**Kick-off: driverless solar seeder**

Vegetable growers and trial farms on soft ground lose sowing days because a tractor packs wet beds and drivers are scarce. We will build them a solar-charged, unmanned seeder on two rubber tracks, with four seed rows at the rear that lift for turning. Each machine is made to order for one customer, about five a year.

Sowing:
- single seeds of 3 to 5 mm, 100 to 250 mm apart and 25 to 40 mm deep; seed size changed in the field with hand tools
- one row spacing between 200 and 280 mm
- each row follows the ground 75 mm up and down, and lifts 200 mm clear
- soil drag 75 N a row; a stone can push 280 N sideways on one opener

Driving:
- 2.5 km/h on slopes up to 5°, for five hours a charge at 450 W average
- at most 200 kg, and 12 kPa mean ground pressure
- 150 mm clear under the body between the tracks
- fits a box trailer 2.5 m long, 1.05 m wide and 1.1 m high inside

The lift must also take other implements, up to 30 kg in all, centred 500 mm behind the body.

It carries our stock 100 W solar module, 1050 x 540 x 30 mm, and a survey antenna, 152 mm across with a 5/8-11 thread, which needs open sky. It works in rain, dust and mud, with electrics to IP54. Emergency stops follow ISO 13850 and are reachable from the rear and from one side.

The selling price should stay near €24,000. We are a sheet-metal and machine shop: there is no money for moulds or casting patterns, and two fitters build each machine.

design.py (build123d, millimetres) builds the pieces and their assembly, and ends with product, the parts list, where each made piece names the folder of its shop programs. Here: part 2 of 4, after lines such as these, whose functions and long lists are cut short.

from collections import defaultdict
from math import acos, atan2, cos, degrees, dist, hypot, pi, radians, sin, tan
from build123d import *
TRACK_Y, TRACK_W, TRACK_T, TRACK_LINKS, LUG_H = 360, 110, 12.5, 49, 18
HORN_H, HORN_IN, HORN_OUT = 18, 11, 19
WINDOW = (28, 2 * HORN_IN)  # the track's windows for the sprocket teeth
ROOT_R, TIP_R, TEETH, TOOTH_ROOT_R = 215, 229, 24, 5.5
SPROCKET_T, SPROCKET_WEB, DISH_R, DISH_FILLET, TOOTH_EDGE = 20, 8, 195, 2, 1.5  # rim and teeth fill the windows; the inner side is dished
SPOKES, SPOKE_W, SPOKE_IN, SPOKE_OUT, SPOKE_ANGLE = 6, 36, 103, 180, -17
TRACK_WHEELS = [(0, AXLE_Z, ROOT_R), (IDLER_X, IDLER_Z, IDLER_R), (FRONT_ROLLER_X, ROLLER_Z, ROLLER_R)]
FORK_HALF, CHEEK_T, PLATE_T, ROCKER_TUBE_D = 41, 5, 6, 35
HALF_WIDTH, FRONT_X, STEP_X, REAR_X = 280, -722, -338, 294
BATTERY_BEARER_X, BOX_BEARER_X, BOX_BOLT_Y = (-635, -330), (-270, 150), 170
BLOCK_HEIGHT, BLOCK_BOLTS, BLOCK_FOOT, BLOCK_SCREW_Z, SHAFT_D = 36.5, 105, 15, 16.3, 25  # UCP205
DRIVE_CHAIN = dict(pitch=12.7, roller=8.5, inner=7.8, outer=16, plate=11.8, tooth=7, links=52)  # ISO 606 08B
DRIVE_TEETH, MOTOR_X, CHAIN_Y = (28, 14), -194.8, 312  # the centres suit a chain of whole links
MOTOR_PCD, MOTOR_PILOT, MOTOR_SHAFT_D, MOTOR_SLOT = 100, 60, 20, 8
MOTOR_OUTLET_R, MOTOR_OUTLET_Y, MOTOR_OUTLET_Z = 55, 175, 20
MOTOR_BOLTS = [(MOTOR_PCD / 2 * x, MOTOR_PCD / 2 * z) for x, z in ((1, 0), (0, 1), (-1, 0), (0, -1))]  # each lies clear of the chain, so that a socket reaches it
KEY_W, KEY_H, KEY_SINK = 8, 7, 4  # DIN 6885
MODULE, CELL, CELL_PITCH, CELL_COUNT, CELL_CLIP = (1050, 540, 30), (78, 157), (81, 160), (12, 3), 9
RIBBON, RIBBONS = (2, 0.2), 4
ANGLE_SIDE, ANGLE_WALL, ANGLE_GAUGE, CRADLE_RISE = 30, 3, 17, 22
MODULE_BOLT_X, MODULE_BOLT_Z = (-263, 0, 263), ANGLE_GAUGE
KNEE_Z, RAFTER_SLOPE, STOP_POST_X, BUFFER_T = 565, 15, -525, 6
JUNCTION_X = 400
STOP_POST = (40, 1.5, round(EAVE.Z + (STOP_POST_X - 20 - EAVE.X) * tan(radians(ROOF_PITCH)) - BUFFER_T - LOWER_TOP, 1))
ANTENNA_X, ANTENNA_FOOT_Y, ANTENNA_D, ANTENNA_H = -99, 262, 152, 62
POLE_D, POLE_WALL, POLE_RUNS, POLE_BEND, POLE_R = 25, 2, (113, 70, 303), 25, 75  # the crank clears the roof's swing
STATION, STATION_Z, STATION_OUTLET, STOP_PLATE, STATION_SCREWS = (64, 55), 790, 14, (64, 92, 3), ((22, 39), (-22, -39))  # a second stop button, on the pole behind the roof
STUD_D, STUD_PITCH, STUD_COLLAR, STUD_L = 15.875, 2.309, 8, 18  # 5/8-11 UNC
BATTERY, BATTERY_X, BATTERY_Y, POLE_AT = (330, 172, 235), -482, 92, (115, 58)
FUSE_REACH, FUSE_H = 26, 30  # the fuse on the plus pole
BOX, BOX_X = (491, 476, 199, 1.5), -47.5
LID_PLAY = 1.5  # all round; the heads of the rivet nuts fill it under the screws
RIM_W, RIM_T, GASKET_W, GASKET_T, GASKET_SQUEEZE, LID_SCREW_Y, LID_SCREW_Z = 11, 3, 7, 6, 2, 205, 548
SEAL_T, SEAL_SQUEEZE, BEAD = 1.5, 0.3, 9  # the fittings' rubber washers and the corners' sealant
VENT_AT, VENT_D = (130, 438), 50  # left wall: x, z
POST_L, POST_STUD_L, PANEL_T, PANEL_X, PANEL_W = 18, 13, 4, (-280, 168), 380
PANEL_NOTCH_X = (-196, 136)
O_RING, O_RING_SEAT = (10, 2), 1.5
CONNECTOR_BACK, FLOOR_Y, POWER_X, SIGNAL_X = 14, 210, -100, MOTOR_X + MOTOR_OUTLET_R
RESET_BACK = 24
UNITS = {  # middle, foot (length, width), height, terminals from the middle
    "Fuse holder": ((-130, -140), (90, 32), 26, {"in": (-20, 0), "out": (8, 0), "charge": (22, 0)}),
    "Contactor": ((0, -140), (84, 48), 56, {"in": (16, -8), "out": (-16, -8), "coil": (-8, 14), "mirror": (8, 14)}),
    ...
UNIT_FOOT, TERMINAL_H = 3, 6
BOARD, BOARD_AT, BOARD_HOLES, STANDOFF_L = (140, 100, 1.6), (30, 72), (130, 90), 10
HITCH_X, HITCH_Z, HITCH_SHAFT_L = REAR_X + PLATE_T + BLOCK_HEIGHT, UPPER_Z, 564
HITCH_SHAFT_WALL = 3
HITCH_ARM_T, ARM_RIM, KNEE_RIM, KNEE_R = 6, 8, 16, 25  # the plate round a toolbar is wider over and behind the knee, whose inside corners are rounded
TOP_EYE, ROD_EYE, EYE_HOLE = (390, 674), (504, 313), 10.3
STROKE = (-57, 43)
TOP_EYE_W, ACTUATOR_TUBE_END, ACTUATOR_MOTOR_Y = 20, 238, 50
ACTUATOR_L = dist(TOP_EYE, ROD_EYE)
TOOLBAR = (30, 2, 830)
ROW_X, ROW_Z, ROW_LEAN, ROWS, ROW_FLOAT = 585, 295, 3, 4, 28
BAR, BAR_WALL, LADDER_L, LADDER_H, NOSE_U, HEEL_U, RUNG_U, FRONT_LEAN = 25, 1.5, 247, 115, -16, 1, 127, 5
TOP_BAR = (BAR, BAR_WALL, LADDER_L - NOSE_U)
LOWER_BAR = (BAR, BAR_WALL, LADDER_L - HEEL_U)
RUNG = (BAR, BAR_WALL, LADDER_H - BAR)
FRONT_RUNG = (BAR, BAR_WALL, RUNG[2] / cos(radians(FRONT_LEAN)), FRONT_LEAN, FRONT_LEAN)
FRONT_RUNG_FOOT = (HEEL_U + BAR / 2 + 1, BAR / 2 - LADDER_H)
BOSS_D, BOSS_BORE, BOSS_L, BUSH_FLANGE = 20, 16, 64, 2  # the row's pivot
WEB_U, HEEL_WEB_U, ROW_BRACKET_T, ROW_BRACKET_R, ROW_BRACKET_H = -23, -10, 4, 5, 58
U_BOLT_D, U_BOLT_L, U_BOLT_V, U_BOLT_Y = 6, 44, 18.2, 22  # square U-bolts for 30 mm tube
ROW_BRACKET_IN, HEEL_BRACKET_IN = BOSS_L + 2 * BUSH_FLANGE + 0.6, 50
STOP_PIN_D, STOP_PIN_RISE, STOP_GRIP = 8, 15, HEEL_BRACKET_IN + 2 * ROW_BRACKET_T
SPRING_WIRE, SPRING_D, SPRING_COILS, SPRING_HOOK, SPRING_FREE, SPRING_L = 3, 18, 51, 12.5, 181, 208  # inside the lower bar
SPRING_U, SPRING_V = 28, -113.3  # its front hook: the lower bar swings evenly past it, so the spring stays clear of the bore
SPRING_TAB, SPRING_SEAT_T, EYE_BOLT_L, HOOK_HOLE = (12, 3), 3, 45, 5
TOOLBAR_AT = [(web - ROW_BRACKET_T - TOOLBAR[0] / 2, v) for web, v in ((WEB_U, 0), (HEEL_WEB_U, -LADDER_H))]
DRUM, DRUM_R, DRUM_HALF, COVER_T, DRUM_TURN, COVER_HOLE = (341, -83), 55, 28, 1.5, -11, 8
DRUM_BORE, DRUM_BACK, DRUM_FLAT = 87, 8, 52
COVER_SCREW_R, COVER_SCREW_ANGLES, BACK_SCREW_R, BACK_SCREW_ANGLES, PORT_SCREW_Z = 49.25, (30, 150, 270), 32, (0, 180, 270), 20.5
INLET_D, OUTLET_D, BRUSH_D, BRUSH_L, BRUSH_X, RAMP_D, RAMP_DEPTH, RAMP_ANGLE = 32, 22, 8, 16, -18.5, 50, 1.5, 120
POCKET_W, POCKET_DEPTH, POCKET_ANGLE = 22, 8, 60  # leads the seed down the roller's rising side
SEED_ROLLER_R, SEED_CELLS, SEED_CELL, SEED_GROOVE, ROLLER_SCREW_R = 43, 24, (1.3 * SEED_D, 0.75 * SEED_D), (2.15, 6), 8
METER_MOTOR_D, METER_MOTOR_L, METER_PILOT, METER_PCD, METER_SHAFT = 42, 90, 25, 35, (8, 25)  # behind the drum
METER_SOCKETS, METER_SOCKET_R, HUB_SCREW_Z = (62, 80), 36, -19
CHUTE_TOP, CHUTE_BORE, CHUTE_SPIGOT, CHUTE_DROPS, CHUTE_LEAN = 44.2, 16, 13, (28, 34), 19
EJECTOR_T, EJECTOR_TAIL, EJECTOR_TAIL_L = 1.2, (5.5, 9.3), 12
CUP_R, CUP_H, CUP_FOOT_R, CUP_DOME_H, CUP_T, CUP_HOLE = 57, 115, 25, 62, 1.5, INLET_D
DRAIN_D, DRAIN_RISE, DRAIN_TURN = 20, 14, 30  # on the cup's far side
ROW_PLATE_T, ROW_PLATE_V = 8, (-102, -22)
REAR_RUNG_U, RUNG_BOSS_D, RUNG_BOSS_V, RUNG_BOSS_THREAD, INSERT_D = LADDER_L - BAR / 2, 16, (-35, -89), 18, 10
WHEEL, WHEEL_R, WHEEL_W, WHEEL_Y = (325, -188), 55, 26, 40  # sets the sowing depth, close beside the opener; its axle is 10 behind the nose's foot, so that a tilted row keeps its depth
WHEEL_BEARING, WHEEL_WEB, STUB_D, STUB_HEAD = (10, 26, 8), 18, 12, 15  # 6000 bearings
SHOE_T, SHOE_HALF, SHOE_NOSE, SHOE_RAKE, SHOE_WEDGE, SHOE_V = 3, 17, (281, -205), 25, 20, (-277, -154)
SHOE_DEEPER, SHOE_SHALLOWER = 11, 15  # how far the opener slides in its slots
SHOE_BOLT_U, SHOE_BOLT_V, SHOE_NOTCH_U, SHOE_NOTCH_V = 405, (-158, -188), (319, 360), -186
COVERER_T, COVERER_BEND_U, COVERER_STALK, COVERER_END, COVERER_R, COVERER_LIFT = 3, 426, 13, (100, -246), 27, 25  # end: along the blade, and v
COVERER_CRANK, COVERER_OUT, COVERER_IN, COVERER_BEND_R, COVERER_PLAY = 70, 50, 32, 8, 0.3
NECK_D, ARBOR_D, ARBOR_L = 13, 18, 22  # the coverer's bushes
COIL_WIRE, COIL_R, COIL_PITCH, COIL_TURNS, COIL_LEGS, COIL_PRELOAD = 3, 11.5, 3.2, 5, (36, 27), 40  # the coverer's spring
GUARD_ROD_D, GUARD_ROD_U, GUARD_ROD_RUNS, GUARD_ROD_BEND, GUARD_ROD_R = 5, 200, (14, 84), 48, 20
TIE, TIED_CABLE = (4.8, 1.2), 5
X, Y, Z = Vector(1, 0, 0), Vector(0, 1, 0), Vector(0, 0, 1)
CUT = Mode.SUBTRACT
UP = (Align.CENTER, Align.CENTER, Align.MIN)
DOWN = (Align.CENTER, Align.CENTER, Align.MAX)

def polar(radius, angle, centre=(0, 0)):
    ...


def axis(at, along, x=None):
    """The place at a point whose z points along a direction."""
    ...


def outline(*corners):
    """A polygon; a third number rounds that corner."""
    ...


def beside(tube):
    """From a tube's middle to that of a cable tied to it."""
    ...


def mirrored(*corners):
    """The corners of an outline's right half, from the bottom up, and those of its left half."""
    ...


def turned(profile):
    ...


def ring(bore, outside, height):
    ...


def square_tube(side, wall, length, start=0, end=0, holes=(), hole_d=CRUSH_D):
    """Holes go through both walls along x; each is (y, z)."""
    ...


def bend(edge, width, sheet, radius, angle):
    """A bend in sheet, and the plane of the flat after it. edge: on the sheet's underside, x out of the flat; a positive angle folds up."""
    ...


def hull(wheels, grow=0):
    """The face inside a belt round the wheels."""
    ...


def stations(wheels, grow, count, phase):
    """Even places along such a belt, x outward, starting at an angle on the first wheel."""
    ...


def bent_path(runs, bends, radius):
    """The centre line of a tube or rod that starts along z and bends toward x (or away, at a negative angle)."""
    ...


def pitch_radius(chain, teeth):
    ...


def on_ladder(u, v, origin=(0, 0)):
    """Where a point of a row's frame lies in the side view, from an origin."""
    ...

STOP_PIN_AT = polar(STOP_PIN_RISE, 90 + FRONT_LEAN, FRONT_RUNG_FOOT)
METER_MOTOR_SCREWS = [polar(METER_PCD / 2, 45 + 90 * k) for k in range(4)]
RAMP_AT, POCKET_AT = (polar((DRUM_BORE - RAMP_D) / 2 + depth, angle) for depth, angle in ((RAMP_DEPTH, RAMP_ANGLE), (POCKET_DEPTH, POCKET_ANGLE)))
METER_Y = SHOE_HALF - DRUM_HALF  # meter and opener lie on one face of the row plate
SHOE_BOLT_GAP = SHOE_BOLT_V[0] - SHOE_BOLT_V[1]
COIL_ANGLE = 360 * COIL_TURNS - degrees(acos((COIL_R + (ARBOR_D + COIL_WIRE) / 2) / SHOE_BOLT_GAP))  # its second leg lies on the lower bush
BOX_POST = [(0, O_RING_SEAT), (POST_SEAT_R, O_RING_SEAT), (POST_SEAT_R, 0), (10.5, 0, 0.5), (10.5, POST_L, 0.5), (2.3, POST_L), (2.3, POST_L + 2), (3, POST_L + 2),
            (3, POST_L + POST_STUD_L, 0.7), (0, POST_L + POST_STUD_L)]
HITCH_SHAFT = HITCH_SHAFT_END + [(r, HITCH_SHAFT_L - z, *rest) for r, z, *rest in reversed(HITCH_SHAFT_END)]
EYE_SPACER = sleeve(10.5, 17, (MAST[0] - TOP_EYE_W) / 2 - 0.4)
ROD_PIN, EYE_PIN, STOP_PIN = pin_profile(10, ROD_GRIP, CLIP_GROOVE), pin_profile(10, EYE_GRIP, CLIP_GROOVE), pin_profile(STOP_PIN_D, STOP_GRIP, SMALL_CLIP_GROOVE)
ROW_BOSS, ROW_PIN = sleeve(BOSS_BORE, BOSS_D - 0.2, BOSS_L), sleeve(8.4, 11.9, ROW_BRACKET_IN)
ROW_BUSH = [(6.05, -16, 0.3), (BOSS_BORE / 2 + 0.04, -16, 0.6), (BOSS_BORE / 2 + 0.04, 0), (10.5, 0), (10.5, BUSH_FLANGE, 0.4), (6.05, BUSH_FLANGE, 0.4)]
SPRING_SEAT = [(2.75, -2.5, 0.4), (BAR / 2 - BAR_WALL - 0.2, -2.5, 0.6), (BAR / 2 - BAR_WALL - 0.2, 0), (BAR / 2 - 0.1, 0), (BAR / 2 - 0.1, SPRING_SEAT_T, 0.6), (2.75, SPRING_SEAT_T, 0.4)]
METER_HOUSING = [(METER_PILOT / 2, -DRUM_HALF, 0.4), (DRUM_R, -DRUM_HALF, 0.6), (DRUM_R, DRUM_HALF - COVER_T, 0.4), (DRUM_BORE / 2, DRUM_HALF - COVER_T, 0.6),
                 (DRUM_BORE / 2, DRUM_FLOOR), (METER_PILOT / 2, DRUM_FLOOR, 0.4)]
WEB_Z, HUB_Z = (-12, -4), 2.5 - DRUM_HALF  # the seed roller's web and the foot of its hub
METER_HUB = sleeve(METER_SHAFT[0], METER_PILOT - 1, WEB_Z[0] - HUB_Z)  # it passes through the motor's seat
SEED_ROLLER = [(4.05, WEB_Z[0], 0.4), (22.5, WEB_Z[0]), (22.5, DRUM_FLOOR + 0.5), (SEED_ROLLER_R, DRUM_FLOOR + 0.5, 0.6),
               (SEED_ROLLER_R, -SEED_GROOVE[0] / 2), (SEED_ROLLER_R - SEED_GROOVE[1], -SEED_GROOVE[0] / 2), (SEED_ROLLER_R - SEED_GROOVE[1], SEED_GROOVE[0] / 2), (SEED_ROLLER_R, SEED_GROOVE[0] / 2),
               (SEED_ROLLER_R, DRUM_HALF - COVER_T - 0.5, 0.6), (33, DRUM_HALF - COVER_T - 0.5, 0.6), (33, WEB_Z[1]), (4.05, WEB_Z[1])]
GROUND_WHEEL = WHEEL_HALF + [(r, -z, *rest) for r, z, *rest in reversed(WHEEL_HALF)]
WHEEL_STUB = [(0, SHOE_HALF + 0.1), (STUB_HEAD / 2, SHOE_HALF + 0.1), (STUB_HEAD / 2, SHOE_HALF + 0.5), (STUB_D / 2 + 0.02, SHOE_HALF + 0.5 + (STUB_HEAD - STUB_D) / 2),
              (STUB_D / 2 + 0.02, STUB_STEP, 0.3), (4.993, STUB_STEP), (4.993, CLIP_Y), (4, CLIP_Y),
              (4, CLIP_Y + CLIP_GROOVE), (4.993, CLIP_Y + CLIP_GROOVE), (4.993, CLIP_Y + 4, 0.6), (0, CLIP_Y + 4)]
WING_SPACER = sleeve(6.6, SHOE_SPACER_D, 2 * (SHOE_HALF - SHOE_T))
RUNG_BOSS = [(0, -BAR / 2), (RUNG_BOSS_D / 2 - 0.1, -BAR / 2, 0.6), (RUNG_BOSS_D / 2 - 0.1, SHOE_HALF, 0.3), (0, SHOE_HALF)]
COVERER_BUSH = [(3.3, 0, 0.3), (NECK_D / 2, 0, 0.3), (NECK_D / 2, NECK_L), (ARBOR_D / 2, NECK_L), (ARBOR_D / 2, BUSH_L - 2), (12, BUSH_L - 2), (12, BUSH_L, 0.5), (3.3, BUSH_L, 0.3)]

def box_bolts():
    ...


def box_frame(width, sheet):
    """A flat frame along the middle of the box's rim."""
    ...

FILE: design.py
def make_box_rim():
    """Stiffens the walls and is the gasket's seat"""
    return box_frame(RIM_W, RIM_T)


def make_lid_gasket():
    return box_frame(GASKET_W, GASKET_T)


def unit_screws(name):
    """The screws in a bought unit's foot, from its middle: four in a wide one, else two."""
    length, width = UNITS[name][1]
    return [(s * (length / 2 - 6), y) for s in (-1, 1) for y in ((-width / 2 + 10, width / 2 - 10) if width > 80 else (0,))]


def board_posts():
    return [(s * BOARD_HOLES[0] / 2, t * BOARD_HOLES[1] / 2) for s in (-1, 1) for t in (-1, 1)]


def make_mounting_plate():
    """Carries the electrics and spreads the drivers' heat."""
    with BuildPart() as plate:
        with BuildSketch():
            with Locations((sum(PANEL_X) / 2, 0)):
                RectangleRounded(PANEL_X[1] - PANEL_X[0], PANEL_W, 8)
            with Locations(*box_bolts()):
                Circle(3.3, mode=CUT)
            for edge, notch in zip(PANEL_X, PANEL_NOTCH_X):
                with Locations((edge, 0)):
                    RectangleRounded(2 * abs(notch - edge), 2 * BOX_BOLT_Y - 40, 20, mode=CUT)
            with Locations(BOARD_AT):
                RectangleRounded(BOARD_HOLES[0] - 16, BOARD_HOLES[1] - 16, 12, mode=CUT)
            with Locations(*[(at[0] + x, at[1] + y) for name, (at, *_) in UNITS.items() for x, y in unit_screws(name)]):
                Circle(2, mode=CUT)  # M4
            with Locations(*[(BOARD_AT[0] + x, BOARD_AT[1] + y) for x, y in board_posts()]):
                Circle(2.1, mode=CUT)
        extrude(amount=PANEL_T)
    return plate.part


def make_control_board():
    with BuildPart() as board:
        with BuildSketch():
            Rectangle(*BOARD[:2])
            with Locations(*board_posts()):
                Circle(1.6, mode=CUT)
        extrude(amount=BOARD[2])
    return board.part


def make_box_post():
    """The box's bolt ends in a blind thread inside an O-ring; the stud on top carries the mounting plate."""
    with BuildPart() as post:
        add(turned(BOX_POST))
        with Locations((0, 0, O_RING_SEAT)):
            Hole(3, 10)  # M6
    return post.part


# ---------------------------------------------------------------- hitch


def make_hitch_shaft():
    return turned(HITCH_SHAFT)


def hitch_arm(bars, sheet, eye):
    """Tapers from the hitch shaft to the upper toolbar; a leg reaches down to the lower one, and its knee carries the rows' moment round the upper."""
    origin, half, wide = (HITCH_X, HITCH_Z), TOOLBAR[0] / 2 + ARM_RIM, TOOLBAR[0] / 2 + KNEE_RIM
    (u, v), (u2, v2) = bars[0], bars[-1]
    block = [(*on_ladder(u2 + s * half, v2 + t * half, origin), 5) for s, t in ((-1, 1), (-1, -1), (1, -1), (1, 1))]
    knee = [on_ladder(u + wide, v - half, origin), (*on_ladder(u + wide, v + wide, origin), KNEE_RIM), on_ladder(u - 2 * half, v + wide, origin)] * (len(bars) > 1)
    with BuildPart() as arm:
        with BuildSketch() as plate:
            add(hull([(0, 0, 27), (*on_ladder(u, v, origin), 15)]))
            if eye:
                add(hull([(0, 0, 20), (ROD_EYE[0] - HITCH_X, ROD_EYE[1] - HITCH_Z, 16)]))
            add(outline(*block, *knee))
            if knee:
                fillet([plate.vertices().sort_by_distance((*on_ladder(u - wide, v + rise, origin), 0))[0] for rise in (0, wide)], KNEE_R)
            Circle(SHAFT_D / 2 + 0.2, mode=CUT)
            with Locations(*[on_ladder(*bar, origin) for bar in bars]):
                RectangleRounded(TOOLBAR[0] + 0.4, TOOLBAR[0] + 0.4, 2 * TOOLBAR[1], rotation=ROW_LEAN, mode=CUT)
            if eye:
                with Locations((ROD_EYE[0] - HITCH_X, ROD_EYE[1] - HITCH_Z)):
                    Circle(EYE_HOLE / 2, mode=CUT)
        extrude(amount=sheet)
    return arm.part


def make_hitch_arm():
    return hitch_arm(TOOLBAR_AT, HITCH_ARM_T, eye=False)


def make_lift_arm():
    return hitch_arm(TOOLBAR_AT[:1], CHEEK_T, eye=True)


def make_toolbar():
    return square_tube(*TOOLBAR)


def make_rod_pin():
    return turned(ROD_PIN)


def make_eye_pin():
    return turned(EYE_PIN)


def make_eye_spacer():
    return turned(EYE_SPACER)


# ---------------------------------------------------------------- seed rows


def u_bracket(inside, ear, bolts):
    """A U whose web is held on a toolbar by U-bolts. ear: the sketch of each ear, from the end of its bend, with y to one side or the other."""
    sheet, web = ROW_BRACKET_T, inside - 2 * ROW_BRACKET_R
    with BuildPart() as bracket:
        with BuildSketch():
            Rectangle(web, ROW_BRACKET_H)
            with GridLocations(2 * U_BOLT_Y, 2 * U_BOLT_V, bolts, 2):
                Circle(3.3, mode=CUT)
        extrude(amount=sheet)
        for s in (1, -1):
            corner, plane = bend(Plane(X * s * web / 2, X * s, Z), ROW_BRACKET_H, sheet, ROW_BRACKET_R, 90)
            add(corner)
            with BuildSketch(plane):
                add(ear(s))
            extrude(amount=sheet)
    return bracket.part


def pivot_ear(_):
    pivot, half = -WEB_U - ROW_BRACKET_R, ROW_BRACKET_H / 2
    with BuildSketch() as ear:
        add(outline((0, -half), (12, -half, 4), (pivot + 14, -10, 8), (pivot + 14, 10, 8), (12, half, 4), (0, half)))
        with Locations((pivot, 0)):
            Circle(4.15, mode=CUT)
    return ear.sketch


def heel_ear(s):
    half, reach, start = ROW_BRACKET_H / 2, hypot(*STOP_PIN_AT), degrees(atan2(STOP_PIN_AT[1], STOP_PIN_AT[0]))
    track = [polar(reach, start + turn, (-HEEL_WEB_U - ROW_BRACKET_R, LADDER_H)) for turn in (0.1, ROW_FLOAT / 2, ROW_FLOAT - 0.1)]
    corners = (0, -half), (12, -half, 4), (12, 12, 10), (46, 23, 40), (74, 42, 9), (60, 60, 9), (35, 43, 30), (7, 38, 5), (5, half, 2), (0, half)
    with BuildSketch() as ear:
        add(outline(*[(x, s * y, *radius) for x, y, *radius in corners]))
        SlotArc(Edge.make_three_point_arc(*[(x, s * y) for x, y in track]), STOP_PIN_D + 0.3, mode=CUT)
    return ear.sketch


def make_row_bracket():
    """Holds the row's pivot pin between its ears; a U-bolt beside each ear takes the row's side load."""
    return u_bracket(ROW_BRACKET_IN, pivot_ear, bolts=2)


def make_heel_bracket():
    """Anchors the spring and straddles the ladder's heel; the stop pin ends the float at each end of its slots."""
    return u_bracket(HEEL_BRACKET_IN, heel_ear, bolts=1)


def make_row_boss():
    return turned(ROW_BOSS)


def make_row_bush():
    return turned(ROW_BUSH)


def make_row_pin():
    return turned(ROW_PIN)


def make_stop_pin():
    return turned(STOP_PIN)


def make_top_bar():
    return square_tube(*TOP_BAR, holes=[(0, -NOSE_U)], hole_d=BOSS_D)


def make_lower_bar():
    return square_tube(*LOWER_BAR)


def make_row_spring():
    """Pulls the ladder's heel toward the lower toolbar and so keeps the opener in the soil."""
    mean = (SPRING_D - SPRING_WIRE) / 2
    with BuildPart() as spring:
        with Locations((0, 0, SPRING_HOOK)):
            add(ring(SPRING_D - 2 * SPRING_WIRE, SPRING_D, SPRING_L - 2 * SPRING_HOOK))
        with Locations(*[axis((0, 0, z), Y) for z in (mean, SPRING_L - mean)]):
            Torus(mean, SPRING_WIRE / 2)
        Cylinder(SPRING_D, SPRING_L, align=UP, mode=Mode.INTERSECT)  # the fitted length runs from the middle of one crown to that of the other
    return spring.part


def make_spring_tab():
    """Stands on edge in the heel bracket, in the plane that the spring swings in, and reaches into the ladder's lower bar."""
    width, sheet = SPRING_TAB
    with BuildPart() as tab:
        with BuildSketch():
            add(outline((HEEL_WEB_U, -width / 2), (SPRING_U + 6, -width / 2, 5), (SPRING_U + 6, width / 2, 5), (HEEL_WEB_U, width / 2)))
            with Locations((SPRING_U - 0.7, 0)):
                Circle(HOOK_HOLE / 2, mode=CUT)
        extrude(amount=sheet)
    return tab.part


def make_spring_seat():
    return turned(SPRING_SEAT)


def make_rung():
    return square_tube(*RUNG)


def make_rear_rung():
    return square_tube(*RUNG, holes=[(0, v - FRONT_RUNG_FOOT[1]) for v in RUNG_BOSS_V], hole_d=RUNG_BOSS_D)


def make_rung_boss():
    """Welded through both walls of the rear rung, and dressed flush on the near side."""
    with BuildPart() as boss:
        add(turned(RUNG_BOSS))
        with Locations((0, 0, SHOE_HALF)):
            Hole(4, RUNG_BOSS_THREAD)  # M8
    return boss.part


def make_front_rung():
    with BuildPart() as rung:
        add(square_tube(*FRONT_RUNG))
        with Locations(axis((0, 0, STOP_PIN_RISE), Y)):
            Hole(STOP_PIN_D / 2 + 0.05)
    return rung.part


def make_guard_rod():
    """Leads straw down past the opener's nose; a stone bends it, and it is bent back."""
    with BuildPart() as rod:
        with BuildSketch():
            Circle(GUARD_ROD_D / 2)
        sweep(path=bent_path(GUARD_ROD_RUNS, (GUARD_ROD_BEND,), GUARD_ROD_R))
    return rod.part


def make_row_plate():
    """Carries meter, ground wheel and opener, and is bolted to the ladder's rear rung. The meter's motor drops into the notch. 280 N across the opener give 120 MPa."""
    (low, high), front, edge = ROW_PLATE_V, LADDER_L - BAR, METER_MOTOR_D / 2 + 0.3
    foot, rear = WHEEL[1] - 16, SHOE_BOLT_U + 15
    with BuildPart() as plate:
        with BuildSketch():
            add(outline((front, low, 6), (DRUM[0] - 62, low, 20), (DRUM[0] - 30, DRUM[1] - 68, 40), (WHEEL[0] - 18, foot, 14), (rear, foot, 12), (rear, SHOE_BOLT_V[0] + 10, 20),
                        (DRUM[0] + 44, DRUM[1] + 8, 10), (DRUM[0] + edge, DRUM[1] + 8, 3), (DRUM[0] + edge, DRUM[1]), (DRUM[0] - edge, DRUM[1]), (DRUM[0] - edge, DRUM[1] + 20, 4),
                        (LADDER_L + 6, high, 8), (front, high, 6)))
            with Locations(DRUM):
                Circle(edge, mode=CUT)
            with Locations(*[polar(BACK_SCREW_R, DRUM_TURN + angle, DRUM) for angle in BACK_SCREW_ANGLES]):
                Circle(2.75, mode=CUT)
            with Locations(*[(REAR_RUNG_U, v) for v in RUNG_BOSS_V]):
                Circle(4.2, mode=CUT)
            with Locations(*[(SHOE_BOLT_U, v) for v in SHOE_BOLT_V]):
                Circle(INSERT_D / 2, mode=CUT)  # M10, for the steel inserts
        extrude(amount=ROW_PLATE_T)
        with Locations((*WHEEL, ROW_PLATE_T)):
            CounterSinkHole(STUB_D / 2, STUB_HEAD / 2 + 0.5, counter_sink_angle=90)
    return plate.part


def make_wheel_stub():
    """Pressed through the row plate, which grips it with about 3 kN."""
    return turned(WHEEL_STUB)


def make_ground_wheel():
    """A closed disc, so that no stone is caught between it and the row plate."""
    return turned(GROUND_WHEEL)


def make_meter_housing():
    """Seed enters at the top (+y) and leaves at the bottom; between them the bore keeps it in the cells. A ramp behind the brush presses a proud seed home.
    The throat is 30 clear, six times the largest seed, and with its pocket it lays five cells open at a time."""
    with BuildPart() as housing:
        add(turned(METER_HOUSING))
        with Locations(axis(Y * DRUM_FLAT, Y, X)):
            Box(2 * DRUM_R, 2 * DRUM_R, DRUM_R, align=UP, mode=CUT)
            Hole(INLET_D / 2, BRUSH_L)
            with GridLocations(0, 2 * PORT_SCREW_Z, 1, 2):
                Hole(2, 12)  # M4
        with Locations(axis(Y * -DRUM_R, -Y)):
            Hole(OUTLET_D / 2, 16)
        with Locations(axis((BRUSH_X, DRUM_FLAT, 0), Y)):
            Hole(BRUSH_D / 2, BRUSH_L)
        with Locations(RAMP_AT):
            Cylinder(RAMP_D / 2, BRUSH_D, mode=CUT)
        with Locations(POCKET_AT):
            Cylinder(RAMP_D / 2, POCKET_W, mode=CUT)
        for angle, depth in zip(COVER_SCREW_ANGLES, (8, 8, DRUM_HALF - COVER_T)):
            with Locations((*polar(COVER_SCREW_R, angle), DRUM_HALF - COVER_T)):
                Hole(2, depth)  # M4; the lowest runs into the outlet and holds the chute
        with Locations(*[(*polar(BACK_SCREW_R, angle), -DRUM_HALF) for angle in BACK_SCREW_ANGLES]):
            Hole(2.5, DRUM_BACK)  # M5
        with Locations(*[(*at, -DRUM_HALF) for at in METER_MOTOR_SCREWS]):
            Hole(2.25, DRUM_BACK)
    return housing.part


def make_meter_cover():
    with BuildPart() as cover:
        with BuildSketch():
            Circle(DRUM_R)
            Circle(COVER_HOLE / 2, mode=CUT)
            with Locations((0, DRUM_FLAT)):
                Rectangle(2 * DRUM_R, DRUM_R, align=(Align.CENTER, Align.MIN), mode=CUT)  # under the seed cup
            with Locations(*[polar(COVER_SCREW_R, angle) for angle in COVER_SCREW_ANGLES]):
                Circle(2.25, mode=CUT)
        extrude(amount=COVER_T)
    return cover.part


def make_meter_hub():
    with BuildPart() as hub:
        add(turned(METER_HUB))
        with GridLocations(2 * ROLLER_SCREW_R, 0, 2, 1):
            Hole(2)  # M4
        with Locations(axis((0, METER_PILOT / 2, HUB_SCREW_Z - HUB_Z), Y)):
            Hole(2, METER_PILOT / 2)  # M4, for a set screw on the shaft's flat
    return hub.part


def make_seed_roller():
    """Cells that hold one seed each, just under the rim, and a groove through them for the ejector."""
    with BuildPart() as roller:
        add(turned(SEED_ROLLER))
        with Locations(*[axis(polar(SEED_ROLLER_R, 360 * k / SEED_CELLS), polar(1, 360 * k / SEED_CELLS)) for k in range(SEED_CELLS)]):
            radius, depth = SEED_CELL[0] / 2, SEED_CELL[1]
            add(turned([(0, -depth - radius / tan(radians(59))), (radius, -depth), (radius, 1), (0, 1)]), mode=CUT)
        with GridLocations(2 * ROLLER_SCREW_R, 0, 2, 1):
            Hole(2.25)
    return roller.part


def cup_inside():
    """The seed cup's inside, from its flat foot outward: a corner, a bowl and a slightly opening wall."""
    foot, bowl, rim = (CUP_FOOT_R, CUP_T), (CUP_R - 3, CUP_DOME_H), (CUP_R - CUP_T, CUP_H)
    with BuildLine() as line:
        Line((0, CUP_T), foot)
        corner = JernArc(foot, (1, 0), 4, 38)
        curve = Spline(corner @ 1, bowl, tangents=(corner % 1, Y))
        TangentArc(bowl, rim, tangent=curve % 1)
    return line.wire()


def cup_drain():
    """The drain's place in the bowl's flank, with z outward."""
    bowl = max(cup_inside().edges(), key=lambda edge: edge.length)
    at, along = bowl @ (DRAIN_RISE / bowl.length), bowl % (DRAIN_RISE / bowl.length)
    return Rot(0, 0, DRAIN_TURN) * axis((at.X, 0, at.Y), (along.Y, 0, -along.X))


def make_seed_cup():
    with BuildPart() as cup:
        with BuildSketch(Plane.XZ):
            with BuildLine():
                add(cup_inside())
                offset(amount=CUP_T, side=Side.RIGHT)
            make_face()
        revolve(axis=Axis.Z)
        Hole(CUP_HOLE / 2)
        with GridLocations(0, 2 * PORT_SCREW_Z, 1, 2):
            Hole(2.25)
        with Locations(cup_drain()):
            Hole(DRAIN_D / 2, 6)
    return cup.part

def make_seed_chute():
    """Plugs into the meter's outlet and drops the seed behind the opener's nose. With the cover's lowest screw out it slides down, and the ejector frees the roller."""
    outside, bore, (front, back) = OUTLET_D / 2 - 0.2, CHUTE_BORE / 2, EJECTOR_TAIL
    with BuildPart() as chute:
        add(turned([(outside - 0.8, 0), (outside, 0), (outside, CHUTE_SPIGOT), (bore, CHUTE_SPIGOT), (bore, 3)]))
        for drop, across in zip(CHUTE_DROPS, (METER_Y, 0)):  # over to the seed line, then down between the wings
            run = Vector(drop * tan(radians(CHUTE_LEAN)), across, drop)
            extrude(chute.faces().sort_by(Axis.Z)[-1], run.length, dir=run.normalized())
        with BuildSketch(Plane.XZ):
            Polygon((front - 1.3, 2), (front, 0), (outside - 0.5, 0), (outside - 0.5, CHUTE_SPIGOT), (front - 1.3, CHUTE_SPIGOT), align=None)
        extrude(amount=2, both=True)
        with Locations(((front + back) / 2, 0, 0)):
            Box(back - front + 0.2, EJECTOR_T + 0.2, EJECTOR_TAIL_L + 0.5, align=UP, mode=CUT)
        with Locations(axis((0, outside, COVER_SCREW_R - CHUTE_TOP), Y)):
            Hole(2.15, 5)
    return chute.part


def make_ejector():
    """Runs in the roller's groove, under the seeds, and lifts each out of its cell; its back bears on the wall of the outlet."""
    (front, back), tip, wall = EJECTOR_TAIL, SEED_ROLLER_R - SEED_GROOVE[1] + 0.5 - CHUTE_TOP, OUTLET_D / 2 - 0.2
    with BuildPart() as blade:
        with BuildSketch():
            add(outline((-3, tip), (wall, tip, 1), (wall, 0), (back, 0), (back, EJECTOR_TAIL_L, 0.8), (front, EJECTOR_TAIL_L, 0.8), (front, -1), (-3, tip + 0.6)))
        extrude(amount=EJECTOR_T)
    return blade.part


def make_opener():
    """A shoe folded along its raked nose, which is closed down to the sole and parts the soil. Slots in both wings set the sowing depth. It is drawn on its far wing."""
    (low, high), radius, rake, wedge = SHOE_V, SHOE_T, radians(SHOE_RAKE), radians(SHOE_WEDGE)
    outer, keel = radius + SHOE_T, Plane((*SHOE_NOSE, 0), (-cos(rake), -sin(rake), 0), Z)  # x out of the nose, y down along it
    slant = (SHOE_HALF - outer) / sin(wedge)
    knee = outer + slant * cos(wedge)
    down_to = lambda v, behind: (SHOE_NOSE[1] - v + behind * sin(rake)) / cos(rake)
    knee_top, knee_foot, nose_foot = down_to(high - 12, knee), down_to(low, knee - outer * sin(wedge)), down_to(low, outer * (1 - sin(wedge)))
    knee_mid, knee_half = (knee_top + knee_foot) / 2, (knee_foot - knee_top) / 2
    ends = [tuple(keel.from_local_coords((-knee, y, 0)))[:2] for y in (knee_top, knee_foot)]
    ear, rear = SHOE_BOLT_V[0] + SHOE_DEEPER + 11, SHOE_BOLT_U + 13
    crease, cheek = bend(keel.shift_origin(keel.from_local_coords((-knee, knee_mid, 0))), 2 * knee_half, SHOE_T, radius, SHOE_WEDGE)
    fold, _ = bend(cheek.shift_origin(cheek.from_local_coords((slant, nose_foot / 2 - knee_mid, 0))), nose_foot, SHOE_T, radius, 180 - 2 * SHOE_WEDGE)
    with BuildPart() as shoe:
        with BuildSketch():
            add(outline(ends[1], (SHOE_BOLT_U - 16, ends[1][1], 20), (rear, low + 46, 20), (rear, ear, 8), (SHOE_BOLT_U - 13, ear, 8), (SHOE_BOLT_U - 13, high, 4),
                        (SHOE_NOTCH_U[1], high, 4), (SHOE_NOTCH_U[1], SHOE_NOTCH_V, 8), (SHOE_NOTCH_U[0], SHOE_NOTCH_V, 8), (SHOE_NOTCH_U[0], high, 4), (ends[0][0] + 10, high, 4), ends[0]))
            with Locations((SHOE_BOLT_U, (sum(SHOE_BOLT_V) + SHOE_DEEPER - SHOE_SHALLOWER) / 2)):
                SlotCenterToCenter(SHOE_BOLT_GAP + SHOE_DEEPER + SHOE_SHALLOWER, 6.6, rotation=90, mode=CUT)
        extrude(amount=SHOE_T)
        add(crease)
        with BuildSketch(cheek):
            add(outline((0, -knee_half), (slant, -knee_mid), (slant, nose_foot - knee_mid), (0, knee_half)))
        extrude(amount=SHOE_T)
        mirror(about=Plane.XY.offset(SHOE_HALF))
        add(fold)
    return shoe.part


def make_wing_spacer():
    return turned(WING_SPACER)


def make_coverer_bush():
    return turned(COVERER_BUSH)


def make_coverer():
    """A drag blade on a stalk that is cranked out past the furrow's shoulder and turned in, so that it sweeps the shoulder over the seed. It swings on the upper bush; the lower one is its stop."""
    pivot, half = (SHOE_BOLT_U, SHOE_BOLT_V[0]), COVERER_STALK / 2
    v = pivot[1] - COIL_R - COIL_WIRE / 2 - half
    crank, stalk = bend(Plane((COVERER_BEND_U, v, 0), X, Z), COVERER_STALK, COVERER_T, COVERER_BEND_R, COVERER_OUT)
    elbow, blade = bend(stalk.shift_origin(stalk.from_local_coords((COVERER_CRANK, 0, 0))), COVERER_STALK, COVERER_T, COVERER_BEND_R, -COVERER_OUT - COVERER_IN)
    with BuildPart() as coverer:
        with BuildSketch():
            add(hull([(*pivot, 13), (*polar(SHOE_BOLT_GAP, 270 - COVERER_LIFT, pivot), 12), (*polar(SHOE_BOLT_GAP, 270, pivot), 12)]))
            add(outline((SHOE_BOLT_U, v - half), (COVERER_BEND_U, v - half), (COVERER_BEND_U, v + half), (SHOE_BOLT_U, v + half)))
            with Locations(pivot):
                Circle(NECK_D / 2 + 0.15, mode=CUT)
                SlotArc(Edge.make_circle(SHOE_BOLT_GAP, start_angle=270.3 - COVERER_LIFT, end_angle=269.7), NECK_D + 0.3, mode=CUT)
        extrude(amount=COVERER_T)
        add([crank, elbow])
        with BuildSketch(stalk):
            Rectangle(COVERER_CRANK, COVERER_STALK, align=(Align.MIN, Align.CENTER))
        extrude(amount=COVERER_T)
        with BuildSketch(blade):
            Rectangle(16, COVERER_STALK, align=(Align.MIN, Align.CENTER))
            add(hull([(16, 0, half), (COVERER_END[0], COVERER_END[1] - v, COVERER_R)]))
        extrude(amount=COVERER_T)
    return coverer.part


def coil_path():
    """The coverer's spring, from the tip of the leg that lies on the stalk."""
    coils = Edge.make_helix(COIL_PITCH, COIL_PITCH * COIL_ANGLE / 360, COIL_R, lefthand=True).rotate(Axis.Z, -90)
    return Wire([Edge.make_line(coils @ 0 + X * COIL_LEGS[0], coils @ 0), coils, Edge.make_line(coils @ 1, coils @ 1 - X.rotate(Axis.Z, -COIL_ANGLE) * COIL_LEGS[1])])


def make_coverer_spring():
    """40 N mm a degree: it holds the blade down with 1.6 N m on its stop and 2.6 at full lift."""
    path = coil_path()
    with BuildPart() as spring:
        with BuildSketch(Plane(path @ 0, z_dir=path % 0)):
            Circle(COIL_WIRE / 2)
        sweep(path=path)
    return spring.part


# ---------------------------------------------------------------- bought units


def make_track():
    """A rubber track with a window, a pair of guide horns and two staggered lugs to each link. One lug runs on under the land that the sprocket stands on."""
    half, between = TRACK_T / 2, SPOKE_ANGLE + 180 / TEETH
    windows, cores = (stations(TRACK_WHEELS, half, TRACK_LINKS, phase) for phase in (SPOKE_ANGLE, between))
    lug = outline((half - 3, -17), (half + LUG_H, -7), (half + LUG_H, 7), (half - 3, 17)).face()
    horn = outline((2 - half, 11), (-half - HORN_H, 5), (-half - HORN_H, -5), (2 - half, -11)).face()
    lug_in, lug_out = WINDOW[1] / 2 + 1, TRACK_W / 2 - 2
    with BuildPart() as track:
        with BuildSketch():
            add(hull(TRACK_WHEELS, TRACK_T))
            add(hull(TRACK_WHEELS), mode=CUT)
        extrude(amount=TRACK_W / 2, both=True)
        for places, face, start, end in ((cores, lug, -SPROCKET_T / 2, lug_out), (windows, lug, -lug_out, -lug_in), (cores, horn, HORN_IN, HORN_OUT), (cores, horn, -HORN_OUT, -HORN_IN)):
            with Locations(*places):
                add(Solid.extrude(face.moved(Pos(0, 0, start)), Z * (end - start)))
        with Locations(*windows):
            Box(2 * TRACK_T, *WINDOW, mode=CUT)
    return track.part


def roller_chain(chain, wheels, phase):
    with BuildPart() as loop:
        with BuildSketch(Plane.XY.offset(chain["inner"] / 2), Plane.XY.offset(-chain["outer"] / 2)):
            add(hull(wheels, chain["plate"] / 2))
            add(hull(wheels, -chain["plate"] / 2), mode=CUT)
        extrude(amount=(chain["outer"] - chain["inner"]) / 2)
        with Locations(*stations(wheels, 0, chain["links"], phase)):
            Cylinder(chain["roller"] / 2, chain["inner"] + 1)
    return loop.part


def chain_wheel(chain, teeth, bore, hub, length, screw, key):
    """Teeth about z = 0 with a gap on x, the hub toward -z, the keyway on x and the set screw on y."""
    radius, seat = pitch_radius(chain, teeth), chain["roller"] * 0.54
    with BuildPart() as wheel:
        with BuildSketch():
            Circle(radius + 0.4 * chain["roller"])
            with PolarLocations(radius, teeth):
                add(hull([(0, 0, seat), (2 * seat, 0, 1.9 * seat)]), mode=CUT)
        extrude(amount=chain["tooth"] / 2, both=True)
        with Locations((0, 0, chain["tooth"] / 2)):
            Cylinder(hub / 2, length, align=DOWN)
        Hole(bore / 2)
        Box(bore / 2 + key[1], key[0], 2 * length, align=(Align.MIN, Align.CENTER, Align.CENTER), mode=CUT)
        with Locations(axis((0, hub / 2, -length / 2), Y)):
            Hole(screw / 2, hub / 2)
    return wheel.part


DRIVE_WHEEL = (DRIVE_CHAIN, DRIVE_TEETH[0], SHAFT_D, 70, 30, 6, (KEY_W, 3.3))
DRIVE_PINION = (DRIVE_CHAIN, DRIVE_TEETH[1], MOTOR_SHAFT_D, 41, 28, 6, (6, 2.8))


def make_bearing_block():
    """UCP205 housing with the insert's outer ring and seals; its foot lies toward -y."""
    with BuildPart() as block:
        with Locations((0, BLOCK_FOOT / 2 - BLOCK_HEIGHT)):
            Box(140, BLOCK_FOOT, 38)
        fillet(block.edges().filter_by(Axis.Y), 10)
        with BuildSketch():
            add(outline(*mirrored((41, -BLOCK_HEIGHT), (33, 0))))
        extrude(amount=9, both=True)
        add(turned([(17.1, -10), (26, -10), (26, -13), (35, -13, 3), (35, 13, 3), (26, 13), (26, 10), (17.1, 10)]))
        Hole(17.1)
        Cylinder(21.1, 14.2, mode=CUT)
        with Locations(axis((0, 34, 0), Y)):
            Cylinder(3.5, 11, align=UP)  # grease nipple
        with Locations(*[axis((s * BLOCK_BOLTS / 2, 0, 0), Y) for s in (-1, 1)]):
            Hole(6)
    return block.part


def make_bearing_insert():
    with BuildPart() as ring:
        add(turned([(12.5, -14.3, 0.6), (17, -14.3), (17, -7), (21, -7), (21, 7), (17, 7), (17, 20), (12.5, 20, 0.6)]))
        with Locations(axis((0, 17, BLOCK_SCREW_Z), Y)):
            Hole(3, 8)
    return ring.part


def make_gearmotor():
    """From the flange inward: planetary gearbox, motor with its terminal box on x, brake and encoder."""
    with BuildPart() as motor:
        add(turned([(10.1, 4), (MOTOR_PILOT / 2, 4, 1), (MOTOR_PILOT / 2, 0), (44, 0), (44, -88), (45, -88), (45, -95), (42, -95), (42, -195, 2), (38, -195), (38, -232, 2), (28, -232),
                    (28, -250, 3), (0, -250), (0, -20.1), (10.1, -20.1)]))
        with BuildSketch():
            RectangleRounded(90, 90, 6, rotation=45)
            Circle(20, mode=CUT)
            with Locations(*MOTOR_BOLTS):
                Circle(4, mode=CUT)
        extrude(amount=-13)
        with Locations((MOTOR_OUTLET_R - 6, 0, MOTOR_OUTLET_Y - HALF_WIDTH)):
            Box(34, 64, 45, align=DOWN)
    return motor.part


def make_gearmotor_shaft():
    with BuildPart() as shaft:
        add(turned([(0, -20), (MOTOR_SHAFT_D / 2, -20), (MOTOR_SHAFT_D / 2, 36, 1), (0, 36)]))
        with BuildSketch(Plane.YZ.offset(6.5)):
            with Locations((0, 21.5)):
                SlotOverall(25, 6, rotation=90)  # its key
        extrude(amount=6)
    return shaft.part


def make_actuator():
    """Upper eye, gear case, and the motor beside the tube on -y."""
    with BuildPart() as head:
        with BuildSketch(Plane.XZ):
            add(hull([(0, 0, 11), (0, 34, 13)]))
            Circle(5.1, mode=CUT)
        extrude(amount=TOP_EYE_W / 2, both=True)
        with BuildSketch(Plane.XY.offset(26)):
            add(hull([(0, 0, 25), (0, -ACTUATOR_MOTOR_Y, 33)]))
        extrude(amount=30)
        fillet(head.edges().filter_by_position(Axis.Z, 25.9, 26.1).filter_by(lambda e: e.length > 30), 9)
        with Locations((0, -ACTUATOR_MOTOR_Y, 56)):
            add(turned([(0, 0), (29.5, 0), (29.5, 44, 2), (26, 44), (26, 62, 4), (0, 62)]))
    return head.part


def make_actuator_tube():
    cap = ACTUATOR_TUBE_END - 9  # the wiper's cap
    return turned([(0, 56), (20, 56), (20, cap - 1.5), (19, cap - 1.5), (19, cap), (20.5, cap), (20.5, ACTUATOR_TUBE_END, 2), (10.6, ACTUATOR_TUBE_END), (10.6, 70), (0, 70)])


def make_actuator_rod():
    with BuildPart() as rod:
        add(turned([(0, 70 - STROKE[0]), (10.5, 70 - STROKE[0]), (10.5, ACTUATOR_L + 11, 2), (0, ACTUATOR_L + 11)]))
        with Locations(axis((0, 0, ACTUATOR_L), Y)):
            Hole(5.1)
    return rod.part


def make_battery():
    length, width, height = BATTERY
    with BuildPart() as battery:
        with BuildSketch():
            RectangleRounded(length - 4, width - 4, 6)
        extrude(amount=height - 30)
        with BuildSketch(Plane.XY.offset(height - 30)):
            RectangleRounded(length, width, 8)
        extrude(amount=30)
        chamfer(battery.edges().group_by(Axis.Z)[-1], 3)
        with BuildSketch(Plane.XY.offset(height - 12), Plane.XY.offset(height - 88)):
            RectangleRounded(length + 2, width + 2, 8)
            RectangleRounded(length - 7, width - 7, 5, mode=CUT)
        extrude(amount=2, mode=CUT)  # seams
        with Locations(*[(s * POLE_AT[0], POLE_AT[1], height) for s in (-1, 1)]):
            Cylinder(10, 4, align=UP)
            Hole(4, 12)
    return battery.part


def make_cable_lug():
    with BuildPart() as lug:
        with BuildSketch():
            add(hull([(0, 0, 8.5), (18, 0, 6.5)]))
            Circle(4.2, mode=CUT)
        extrude(amount=2)
        with Locations((18, 0, 0)):
            Cylinder(5.5, 16, align=UP)
    return lug.part


def make_terminal_fuse():
    with BuildPart() as fuse:
        with BuildSketch():
            add(hull([(0, 0, 8.5), (FUSE_REACH, 0, 9)]))
            Circle(4.2, mode=CUT)
        extrude(amount=2)
        with Locations((FUSE_REACH, 0, 0)):
            Box(24, 22, FUSE_H - 12, align=UP)
            Cylinder(5.5, FUSE_H, align=UP)
    return fuse.part


def make_solar_module():
    """Frame with its rivet nuts, laminate and junction box."""
    length, width, height = MODULE
    with BuildPart() as module:
        Box(length, width, height, align=UP)
        Box(length - 24, width - 24, height - 6, align=UP, mode=CUT)
        with Locations((0, 0, height - 2)):
            Box(length - 22, width - 22, 2, align=UP, mode=CUT)
        with Locations((JUNCTION_X, 0, height - 6)):
            Box(80, 100, 20, align=DOWN)
        with Locations(*[axis((x, 0, MODULE_BOLT_Z - ANGLE_WALL), Y) for x in MODULE_BOLT_X]):
            Hole(3)
    return module.part


def make_solar_cells():
    """Thirty-six half cells, clipped at their outer corners, on the ribbons that string them."""
    (long, wide), (columns, lines) = (CELL[0] / 2, CELL[1] / 2), CELL_COUNT
    cell = outline((-long + CELL_CLIP, -wide), (long, -wide), (long, wide), (-long + CELL_CLIP, wide), (-long, wide - CELL_CLIP), (-long, -wide + CELL_CLIP))
    with BuildPart() as cells:
        with BuildSketch():
            for k in range(columns):
                with Locations(*[Location(((k - (columns - 1) / 2) * CELL_PITCH[0], (n - (lines - 1) / 2) * CELL_PITCH[1]), 180 * k) for n in range(lines)]):
                    add(cell)
            with Locations((CELL_PITCH[0] / 2, 0)):
                Rectangle(3, (lines - 1) * CELL_PITCH[1])
        extrude(amount=1)
        with BuildSketch(Plane.YZ):
            with GridLocations(CELL_PITCH[1], 0, lines, 1):
                with GridLocations(CELL[1] / (RIBBONS + 1), 0, RIBBONS, 1):
                    Polygon((-RIBBON[0], 0.8), (RIBBON[0], 0.8), (0, 1 + RIBBON[1]), align=None)
        extrude(amount=columns * CELL_PITCH[0] / 2 - 3, both=True)
    return cells.part


def make_antenna():
    radius = ANTENNA_D / 2
    with BuildPart() as antenna:
        with BuildSketch(Plane.XZ):
            with BuildLine():
                Polyline((0, ANTENNA_H), (0, STUD_L + 2), (STUD_D / 2, STUD_L + 2), (STUD_D / 2, 0), (24, 0), (36, 17), (radius - 3, 30), (radius, 34), (radius - 1, 38))
                TangentArc((0, ANTENNA_H), (radius - 1, 38), tangent=(1, 0))
            make_face()
        revolve(axis=Axis.Z)
        with Locations((44, 0, 6)):
            Cylinder(7, 18, align=UP)  # TNC socket
    return antenna.part


def make_buffer():
    side, wall = STOP_POST[:2]
    with BuildPart() as plug:
        with BuildSketch():
            RectangleRounded(side, side, 2 * wall)
        extrude(amount=BUFFER_T)
        with BuildSketch():
            RectangleRounded(side - 2 * wall, side - 2 * wall, wall)
        extrude(amount=-14)
    return plug.part


def unit(name):
    """A cased electric unit on its foot, with its terminals on top"""
    _, (length, width), height, terminals = UNITS[name]
    with BuildPart() as case:
        with BuildSketch():
            RectangleRounded(length, width, 4)
            with Locations(*unit_screws(name)):
                Circle(2.25, mode=CUT)
        extrude(amount=UNIT_FOOT)
        with BuildSketch():
            RectangleRounded(length - 26, width, 3)
        extrude(amount=height)
        with Locations(*[(*at, height) for at in terminals.values()]):
            Cylinder(5, TERMINAL_H, align=UP)
    return case.part


def make_stop_button():
    return turned([(0, -50), (10, -50), (10, -12), (11, -12), (11, 0), (14.5, 0), (14.5, 10, 2), (10, 10), (10, 18), (19, 18), (19, 27, 3), (10, 30), (0, 31)])


def make_stop_station():
    """The case of the stop button on the pole."""
    side, depth = STATION
    with BuildPart() as case:
        with BuildSketch():
            RectangleRounded(*STOP_PLATE[:2], 6)
            with Locations(*STATION_SCREWS):
                Circle(2.25, mode=CUT)
        extrude(amount=UNIT_FOOT)
        with BuildSketch():
            RectangleRounded(side, side, 6)
        extrude(amount=depth)
        with Locations((0, 0, depth)):
            Hole(11, depth - UNIT_FOOT)
        with Locations(axis((0, -side / 2 - 12, STATION_OUTLET), -Y)):
            Cylinder(7, 12, align=DOWN)  # cord grip
            Hole(TIED_CABLE / 2 + 0.1, side / 2 + 12)
    return case.part


def connector(thread, length):
    """A keyed panel socket with its plug screwed in: flange, coupling ring, shell and cord grip."""
    r = thread / 2
    return turned([(0, -CONNECTOR_BACK), (r - 1, -CONNECTOR_BACK), (r - 1, -10), (r, -10), (r, 0), (r + 3.5, 0), (r + 3.5, 3), (r, 3), (r, 7), (r + 3, 7, 1), (r + 3, 21, 1),
                   (r + 0.5, 21), (r + 0.5, length - 12), (r - 2, length), (0, length)])


def make_isolator():
    with BuildPart() as switch:
        add(turned([(0, -12), (11, -12), (11, 0), (24, 0), (24, 14, 2), (0, 14)]))
        with Locations((0, 0, 14)):
            Box(44, 10, 16, align=UP)
        with Locations(*[(s * 6, 0, -12) for s in (-1, 1)]):
            Cylinder(4, 22, align=DOWN)
    return switch.part


def make_charging_socket():
    return turned([(0, -26), (9, -26), (9, -12), (11, -12), (11, 0), (15, 0), (15, 3), (13, 3), (13, 14, 1.5), (0, 14)])


def make_radio_antenna():
    return turned([(0, -14), (8, -14), (8, 0), (23, 0), (23, 15, 6), (0, 15)])


def make_reset_button():
    return turned([(0, -RESET_BACK), (7, -RESET_BACK), (7, -12), (8, -12), (8, 0), (11, 0), (11, 3, 1), (6.5, 3), (6.5, 4.5, 0.5), (0, 4.5)])


def make_vent():
    """A membrane under a round hood: the sealed box breathes through it as the sun warms it."""
    return turned([(0, -12), (8, -12), (8, 0), (12, 0), (12, 5), (VENT_D / 2, 5), (VENT_D / 2, 22, 5), (0, 22)])


def make_gland():
    with BuildPart() as gland:
        add(turned([(5, -8), (8, -8), (8, 0), (7.6, 0), (7.6, 5.5), (10.6, 5.5), (10.6, 20), (7.6, 25), (5, 25)]))
        add(hexagon(19, 3.5, 10))
    return gland.part


def make_brush():
    with BuildPart() as brush:
        with Locations(axis((BRUSH_X, DRUM_FLAT, 0), Y)):
            Cylinder(BRUSH_D / 2 + 0.06, BRUSH_L, align=DOWN)
        Cylinder(SEED_ROLLER_R, 2 * BRUSH_D, mode=CUT)
    return brush.part


def make_meter_motor():
    """From the flange back: planetary gearbox, motor, and driver with the two sockets of its bus on y."""
    r, bore = METER_MOTOR_D / 2, METER_SHAFT[0] / 2 + 0.1
    with BuildPart() as motor:
        add(turned([(bore, 2), (METER_PILOT / 2, 2, 0.4), (METER_PILOT / 2, 0), (r, 0), (r, -38), (r - 1, -38), (r - 1, -40), (r, -40), (r, -METER_MOTOR_L, 2), (0, -METER_MOTOR_L),
                    (0, -12.1), (bore, -12.1)]))
        with Locations(*METER_MOTOR_SCREWS):
            Hole(2, 10)
        with Locations(*[axis((0, 0, -back), Y) for back in METER_SOCKETS]):
            Cylinder(5.5, METER_SOCKET_R, align=UP)
    return motor.part


def make_meter_motor_shaft():
    d, length = METER_SHAFT
    with BuildPart() as shaft:
        add(turned([(0, -12), (d / 2, -12), (d / 2, length, 0.5), (0, length)]))
        with Locations((0, d - 1, 4)):
            Box(d, d, length, align=UP, mode=CUT)  # its flat
    return shaft.part


def make_shaft_plug():
    r = SHAFT_D / 2 - HITCH_SHAFT_WALL + 0.25
    return turned([(0, -10), (r, -10, 1), (r, 0), (SHAFT_D / 2, 0), (SHAFT_D / 2, 2, 1), (0, 2)])


def make_drain_plug():
    return turned([(0, -3), (DRAIN_D / 2 - 0.3, -3), (DRAIN_D / 2 + 0.8, 9, 1), (0, 9)])


def make_cover_plug():
    return turned([(0, -COVER_T - 1.5), (COVER_HOLE / 2 + 0.1, -COVER_T - 1.5, 0.5), (COVER_HOLE / 2 + 0.1, 0), (6, 0), (6, 1.2, 0.6), (0, 1.2)])


# ---------------------------------------------------------------- standard parts

HEXAGONS = {5: (8, 3.5), 6: (10, 4), 8: (13, 5.3), 10: (16, 6.4), 12: (18, 7.5), 16: (24, 10)}  # across flats, head
LOCK_NUTS = {5: (4.7, 6.2), 6: (5.2, 7), 8: (6.8, 9.2), 10: (8.4, 11.4), 12: (10.8, 14.4)}  # hexagon, overall
WASHERS = {5: (5.3, 10, 1), 6: (6.4, 12, 1.6), 8: (8.4, 16, 1.6), 10: (10.5, 20, 2), 12: (13, 37, 3)}
CAP_HEADS = {3: (5.5, 2.5), 4: (7, 3), 5: (8.5, 4), 6: (10, 5), 8: (13, 6), 10: (16, 8)}  # head, key
BUTTON_HEADS = {4: (7.6, 2.2, 2.5), 5: (9.5, 2.75, 3)}  # head, height, key


def hexagon(flats, height, bore=0):
    with BuildPart() as nut:
        with BuildSketch():
            RegularPolygon(flats / 2, 6, major_radius=False)
        extrude(amount=height)
        add(turned([(bore / 2, 0), (flats / 2, 0), (0.6 * flats, 0.058 * flats), (0.6 * flats, height - 0.058 * flats), (flats / 2, height), (bore / 2, height)]), mode=Mode.INTERSECT)
    return nut.part


def shank(d, length):
    return turned([(0, -length), (d / 2, -length, min(0.6, 0.12 * d)), (d / 2, 0), (0, 0)])


def socketed(body, key, top, depth):
    with BuildPart() as screw:
        add(body)
        with BuildSketch(Plane.XY.offset(top)):
            RegularPolygon(key / 2, 6, major_radius=False)
        extrude(amount=-depth, mode=CUT)
    return screw.part


def hex_bolt(d, length):
    return hexagon(*HEXAGONS[d]) + shank(d, length)


def cap_screw(d, length):
    head, key = CAP_HEADS[d]
    return socketed(turned([(0, 0), (head / 2, 0), (head / 2, d, d / 10), (0, d)]) + shank(d, length), key, d, 0.55 * d)


def button_screw(d, length):
    head, height, key = BUTTON_HEADS[d]
    return socketed(turned([(0, 0), (head / 2, 0), (head / 2, 0.15 * height), (0.42 * head, 0.55 * height), (0.24 * head, height), (0, height)]) + shank(d, length), key, height, 0.6 * height)


def set_screw(d, length):
    return socketed(shank(d, length), d / 2, 0, 0.39 * d)


def lock_nut(d):
    flats, (high, overall) = HEXAGONS[d][0], LOCK_NUTS[d]
    return hexagon(flats, high, d) + turned([(d / 2, high), (0.47 * flats, high), (0.47 * flats, overall, 0.07 * flats), (d / 2, overall)])


def parallel_key(length):
    with BuildPart() as key:
        with BuildSketch():
            SlotOverall(length, KEY_W)
        extrude(amount=KEY_H)
    return key.part


def make_wing_nut():
    with BuildPart() as nut:
        add(turned([(5, 0), (10, 0), (8, 13), (5, 13)]))
        with BuildSketch(Plane.XZ):
            for s in (-1, 1):
                Polygon((s * 7, 4.5), (s * 25, 23), (s * 17, 26), (s * 7, 13), align=None)
        extrude(amount=2, both=True)
    return nut.part


def make_clinch_nut():
    return turned([(2.5, -0.9), (3.2, -0.9), (3.2, 0), (4.35, 0), (4.35, 2), (2.5, 2)])


def make_rivet_nut():
    return turned([(0, -18), (3.5, -18, 0.5), (3.5, 0), (5, 0), (5, LID_PLAY, 0.4), (2.5, LID_PLAY), (2.5, -16), (0, -16)])


def make_eye_bolt():
    """The eye's hole lies along x."""
    with BuildPart() as bolt:
        Sphere(6)
        Box(6, 14, 14, mode=Mode.INTERSECT)
        add(shank(5, EYE_BOLT_L))
        with Locations(axis((0, 0, 0), X)):
            Hole(HOOK_HOLE / 2)
    return bolt.part


def make_u_bolt():
    """Its crown lies under z = 0 and its legs along z; its corners follow the toolbar's."""
    low = -U_BOLT_D / 2
    with BuildPart() as bolt:
        with BuildLine(Plane.XZ) as path:
            FilletPolyline((-U_BOLT_V, U_BOLT_L), (-U_BOLT_V, low), (U_BOLT_V, low), (U_BOLT_V, U_BOLT_L), radius=2 * TOOLBAR[1] - low)
        with BuildSketch(Plane((-U_BOLT_V, 0, U_BOLT_L))):
            Circle(U_BOLT_D / 2)
        sweep(path=path.wire())
        chamfer(bolt.edges().group_by(Axis.Z)[-1], 0.6)
    return bolt.part


def make_grease_nipple():
    return hexagon(7, 3) + turned([(0, -5), (3, -5, 0.5), (3, 0), (2, 0), (2, 6), (3.25, 7.5), (3.25, 9), (2, 10.5), (0, 10.5)])


def e_clip(root, thickness):
    with BuildPart() as clip:
        with BuildSketch():
            Circle(root)
            Circle(root / 2, mode=CUT)
            Polygon((0, -0.41 * root), (root, -0.31 * root), (root, 0.31 * root), (0, 0.41 * root), align=None, mode=CUT)
        extrude(amount=thickness)
    return clip.part


def make_o_ring():
    with BuildPart() as seal:
        Torus(sum(O_RING) / 2, O_RING[1] / 2)
    return seal.part


def make_corner_seal():
    with BuildPart() as bead:
        with BuildSketch():
            Polygon((0, 0), (BEAD, 0), (0, BEAD), align=None)
        extrude(amount=BOX[2] - BOX[3])
    return bead.part


def make_terminal_cap():
    return turned([(7.2, 0), (11, 0), (11, 9, 2), (0, 9), (0, HEXAGONS[8][1]), (7.2, HEXAGONS[8][1])])


def cable_tie(rounds):
    """A band round a tube's corners and the cable that lies on it."""
    with BuildPart() as tie:
        with BuildSketch():
            add(hull(rounds, TIE[1]))
            add(hull(rounds), mode=CUT)
        extrude(amount=TIE[0] / 2, both=True)
    return tie.part


def square_tie(side, wall):
    half = side / 2 - 2 * wall
    return cable_tie([(half, -half, 2 * wall), (half, half, 2 * wall), (0, beside(side), TIED_CABLE / 2 + 0.3), (-half, half, 2 * wall), (-half, -half, 2 * wall)])


def make_pole_tie():
    """Round the pole, with a cable on each side."""
    return cable_tie([round_ for s in (1, -1) for round_ in ((s * beside(POLE_D), 0, TIED_CABLE / 2 + 0.3), (0, 0, POLE_D / 2))])


# ---------------------------------------------------------------- assembly: each copy's place, body, joins and way in

PLACES, BODIES, JOINS = defaultdict(list), defaultdict(list, chassis=[]), []
JOINTS, COUPLES, STOPS, FOLLOWERS, SPRINGS, DRIVES, CABLES = [], [], [], [], [], [], []
SIDES = (("left", -1), ("right", 1))


def side(x, y, z, sheet=0, turn=0):
    """Stands a plate up in the side view, with its middle at y."""
    return Pos(x, y + sheet / 2, z) * Rot(90, 0, 0) * Rot(0, 0, turn)


def point(frame, *at):
    return (frame * Pos(*at)).position


def heading(frame, way):
    return point(frame, way) - frame.position


def in_side_view(angle):
    return Vector(cos(radians(angle)), 0, sin(radians(angle)))


def hinge(name, on, at, along=-Y, **more):
    JOINTS.append({"name": name, "type": "hinge", "on": on, "moves": name, "at": list(at), "axis": list(along), **more})
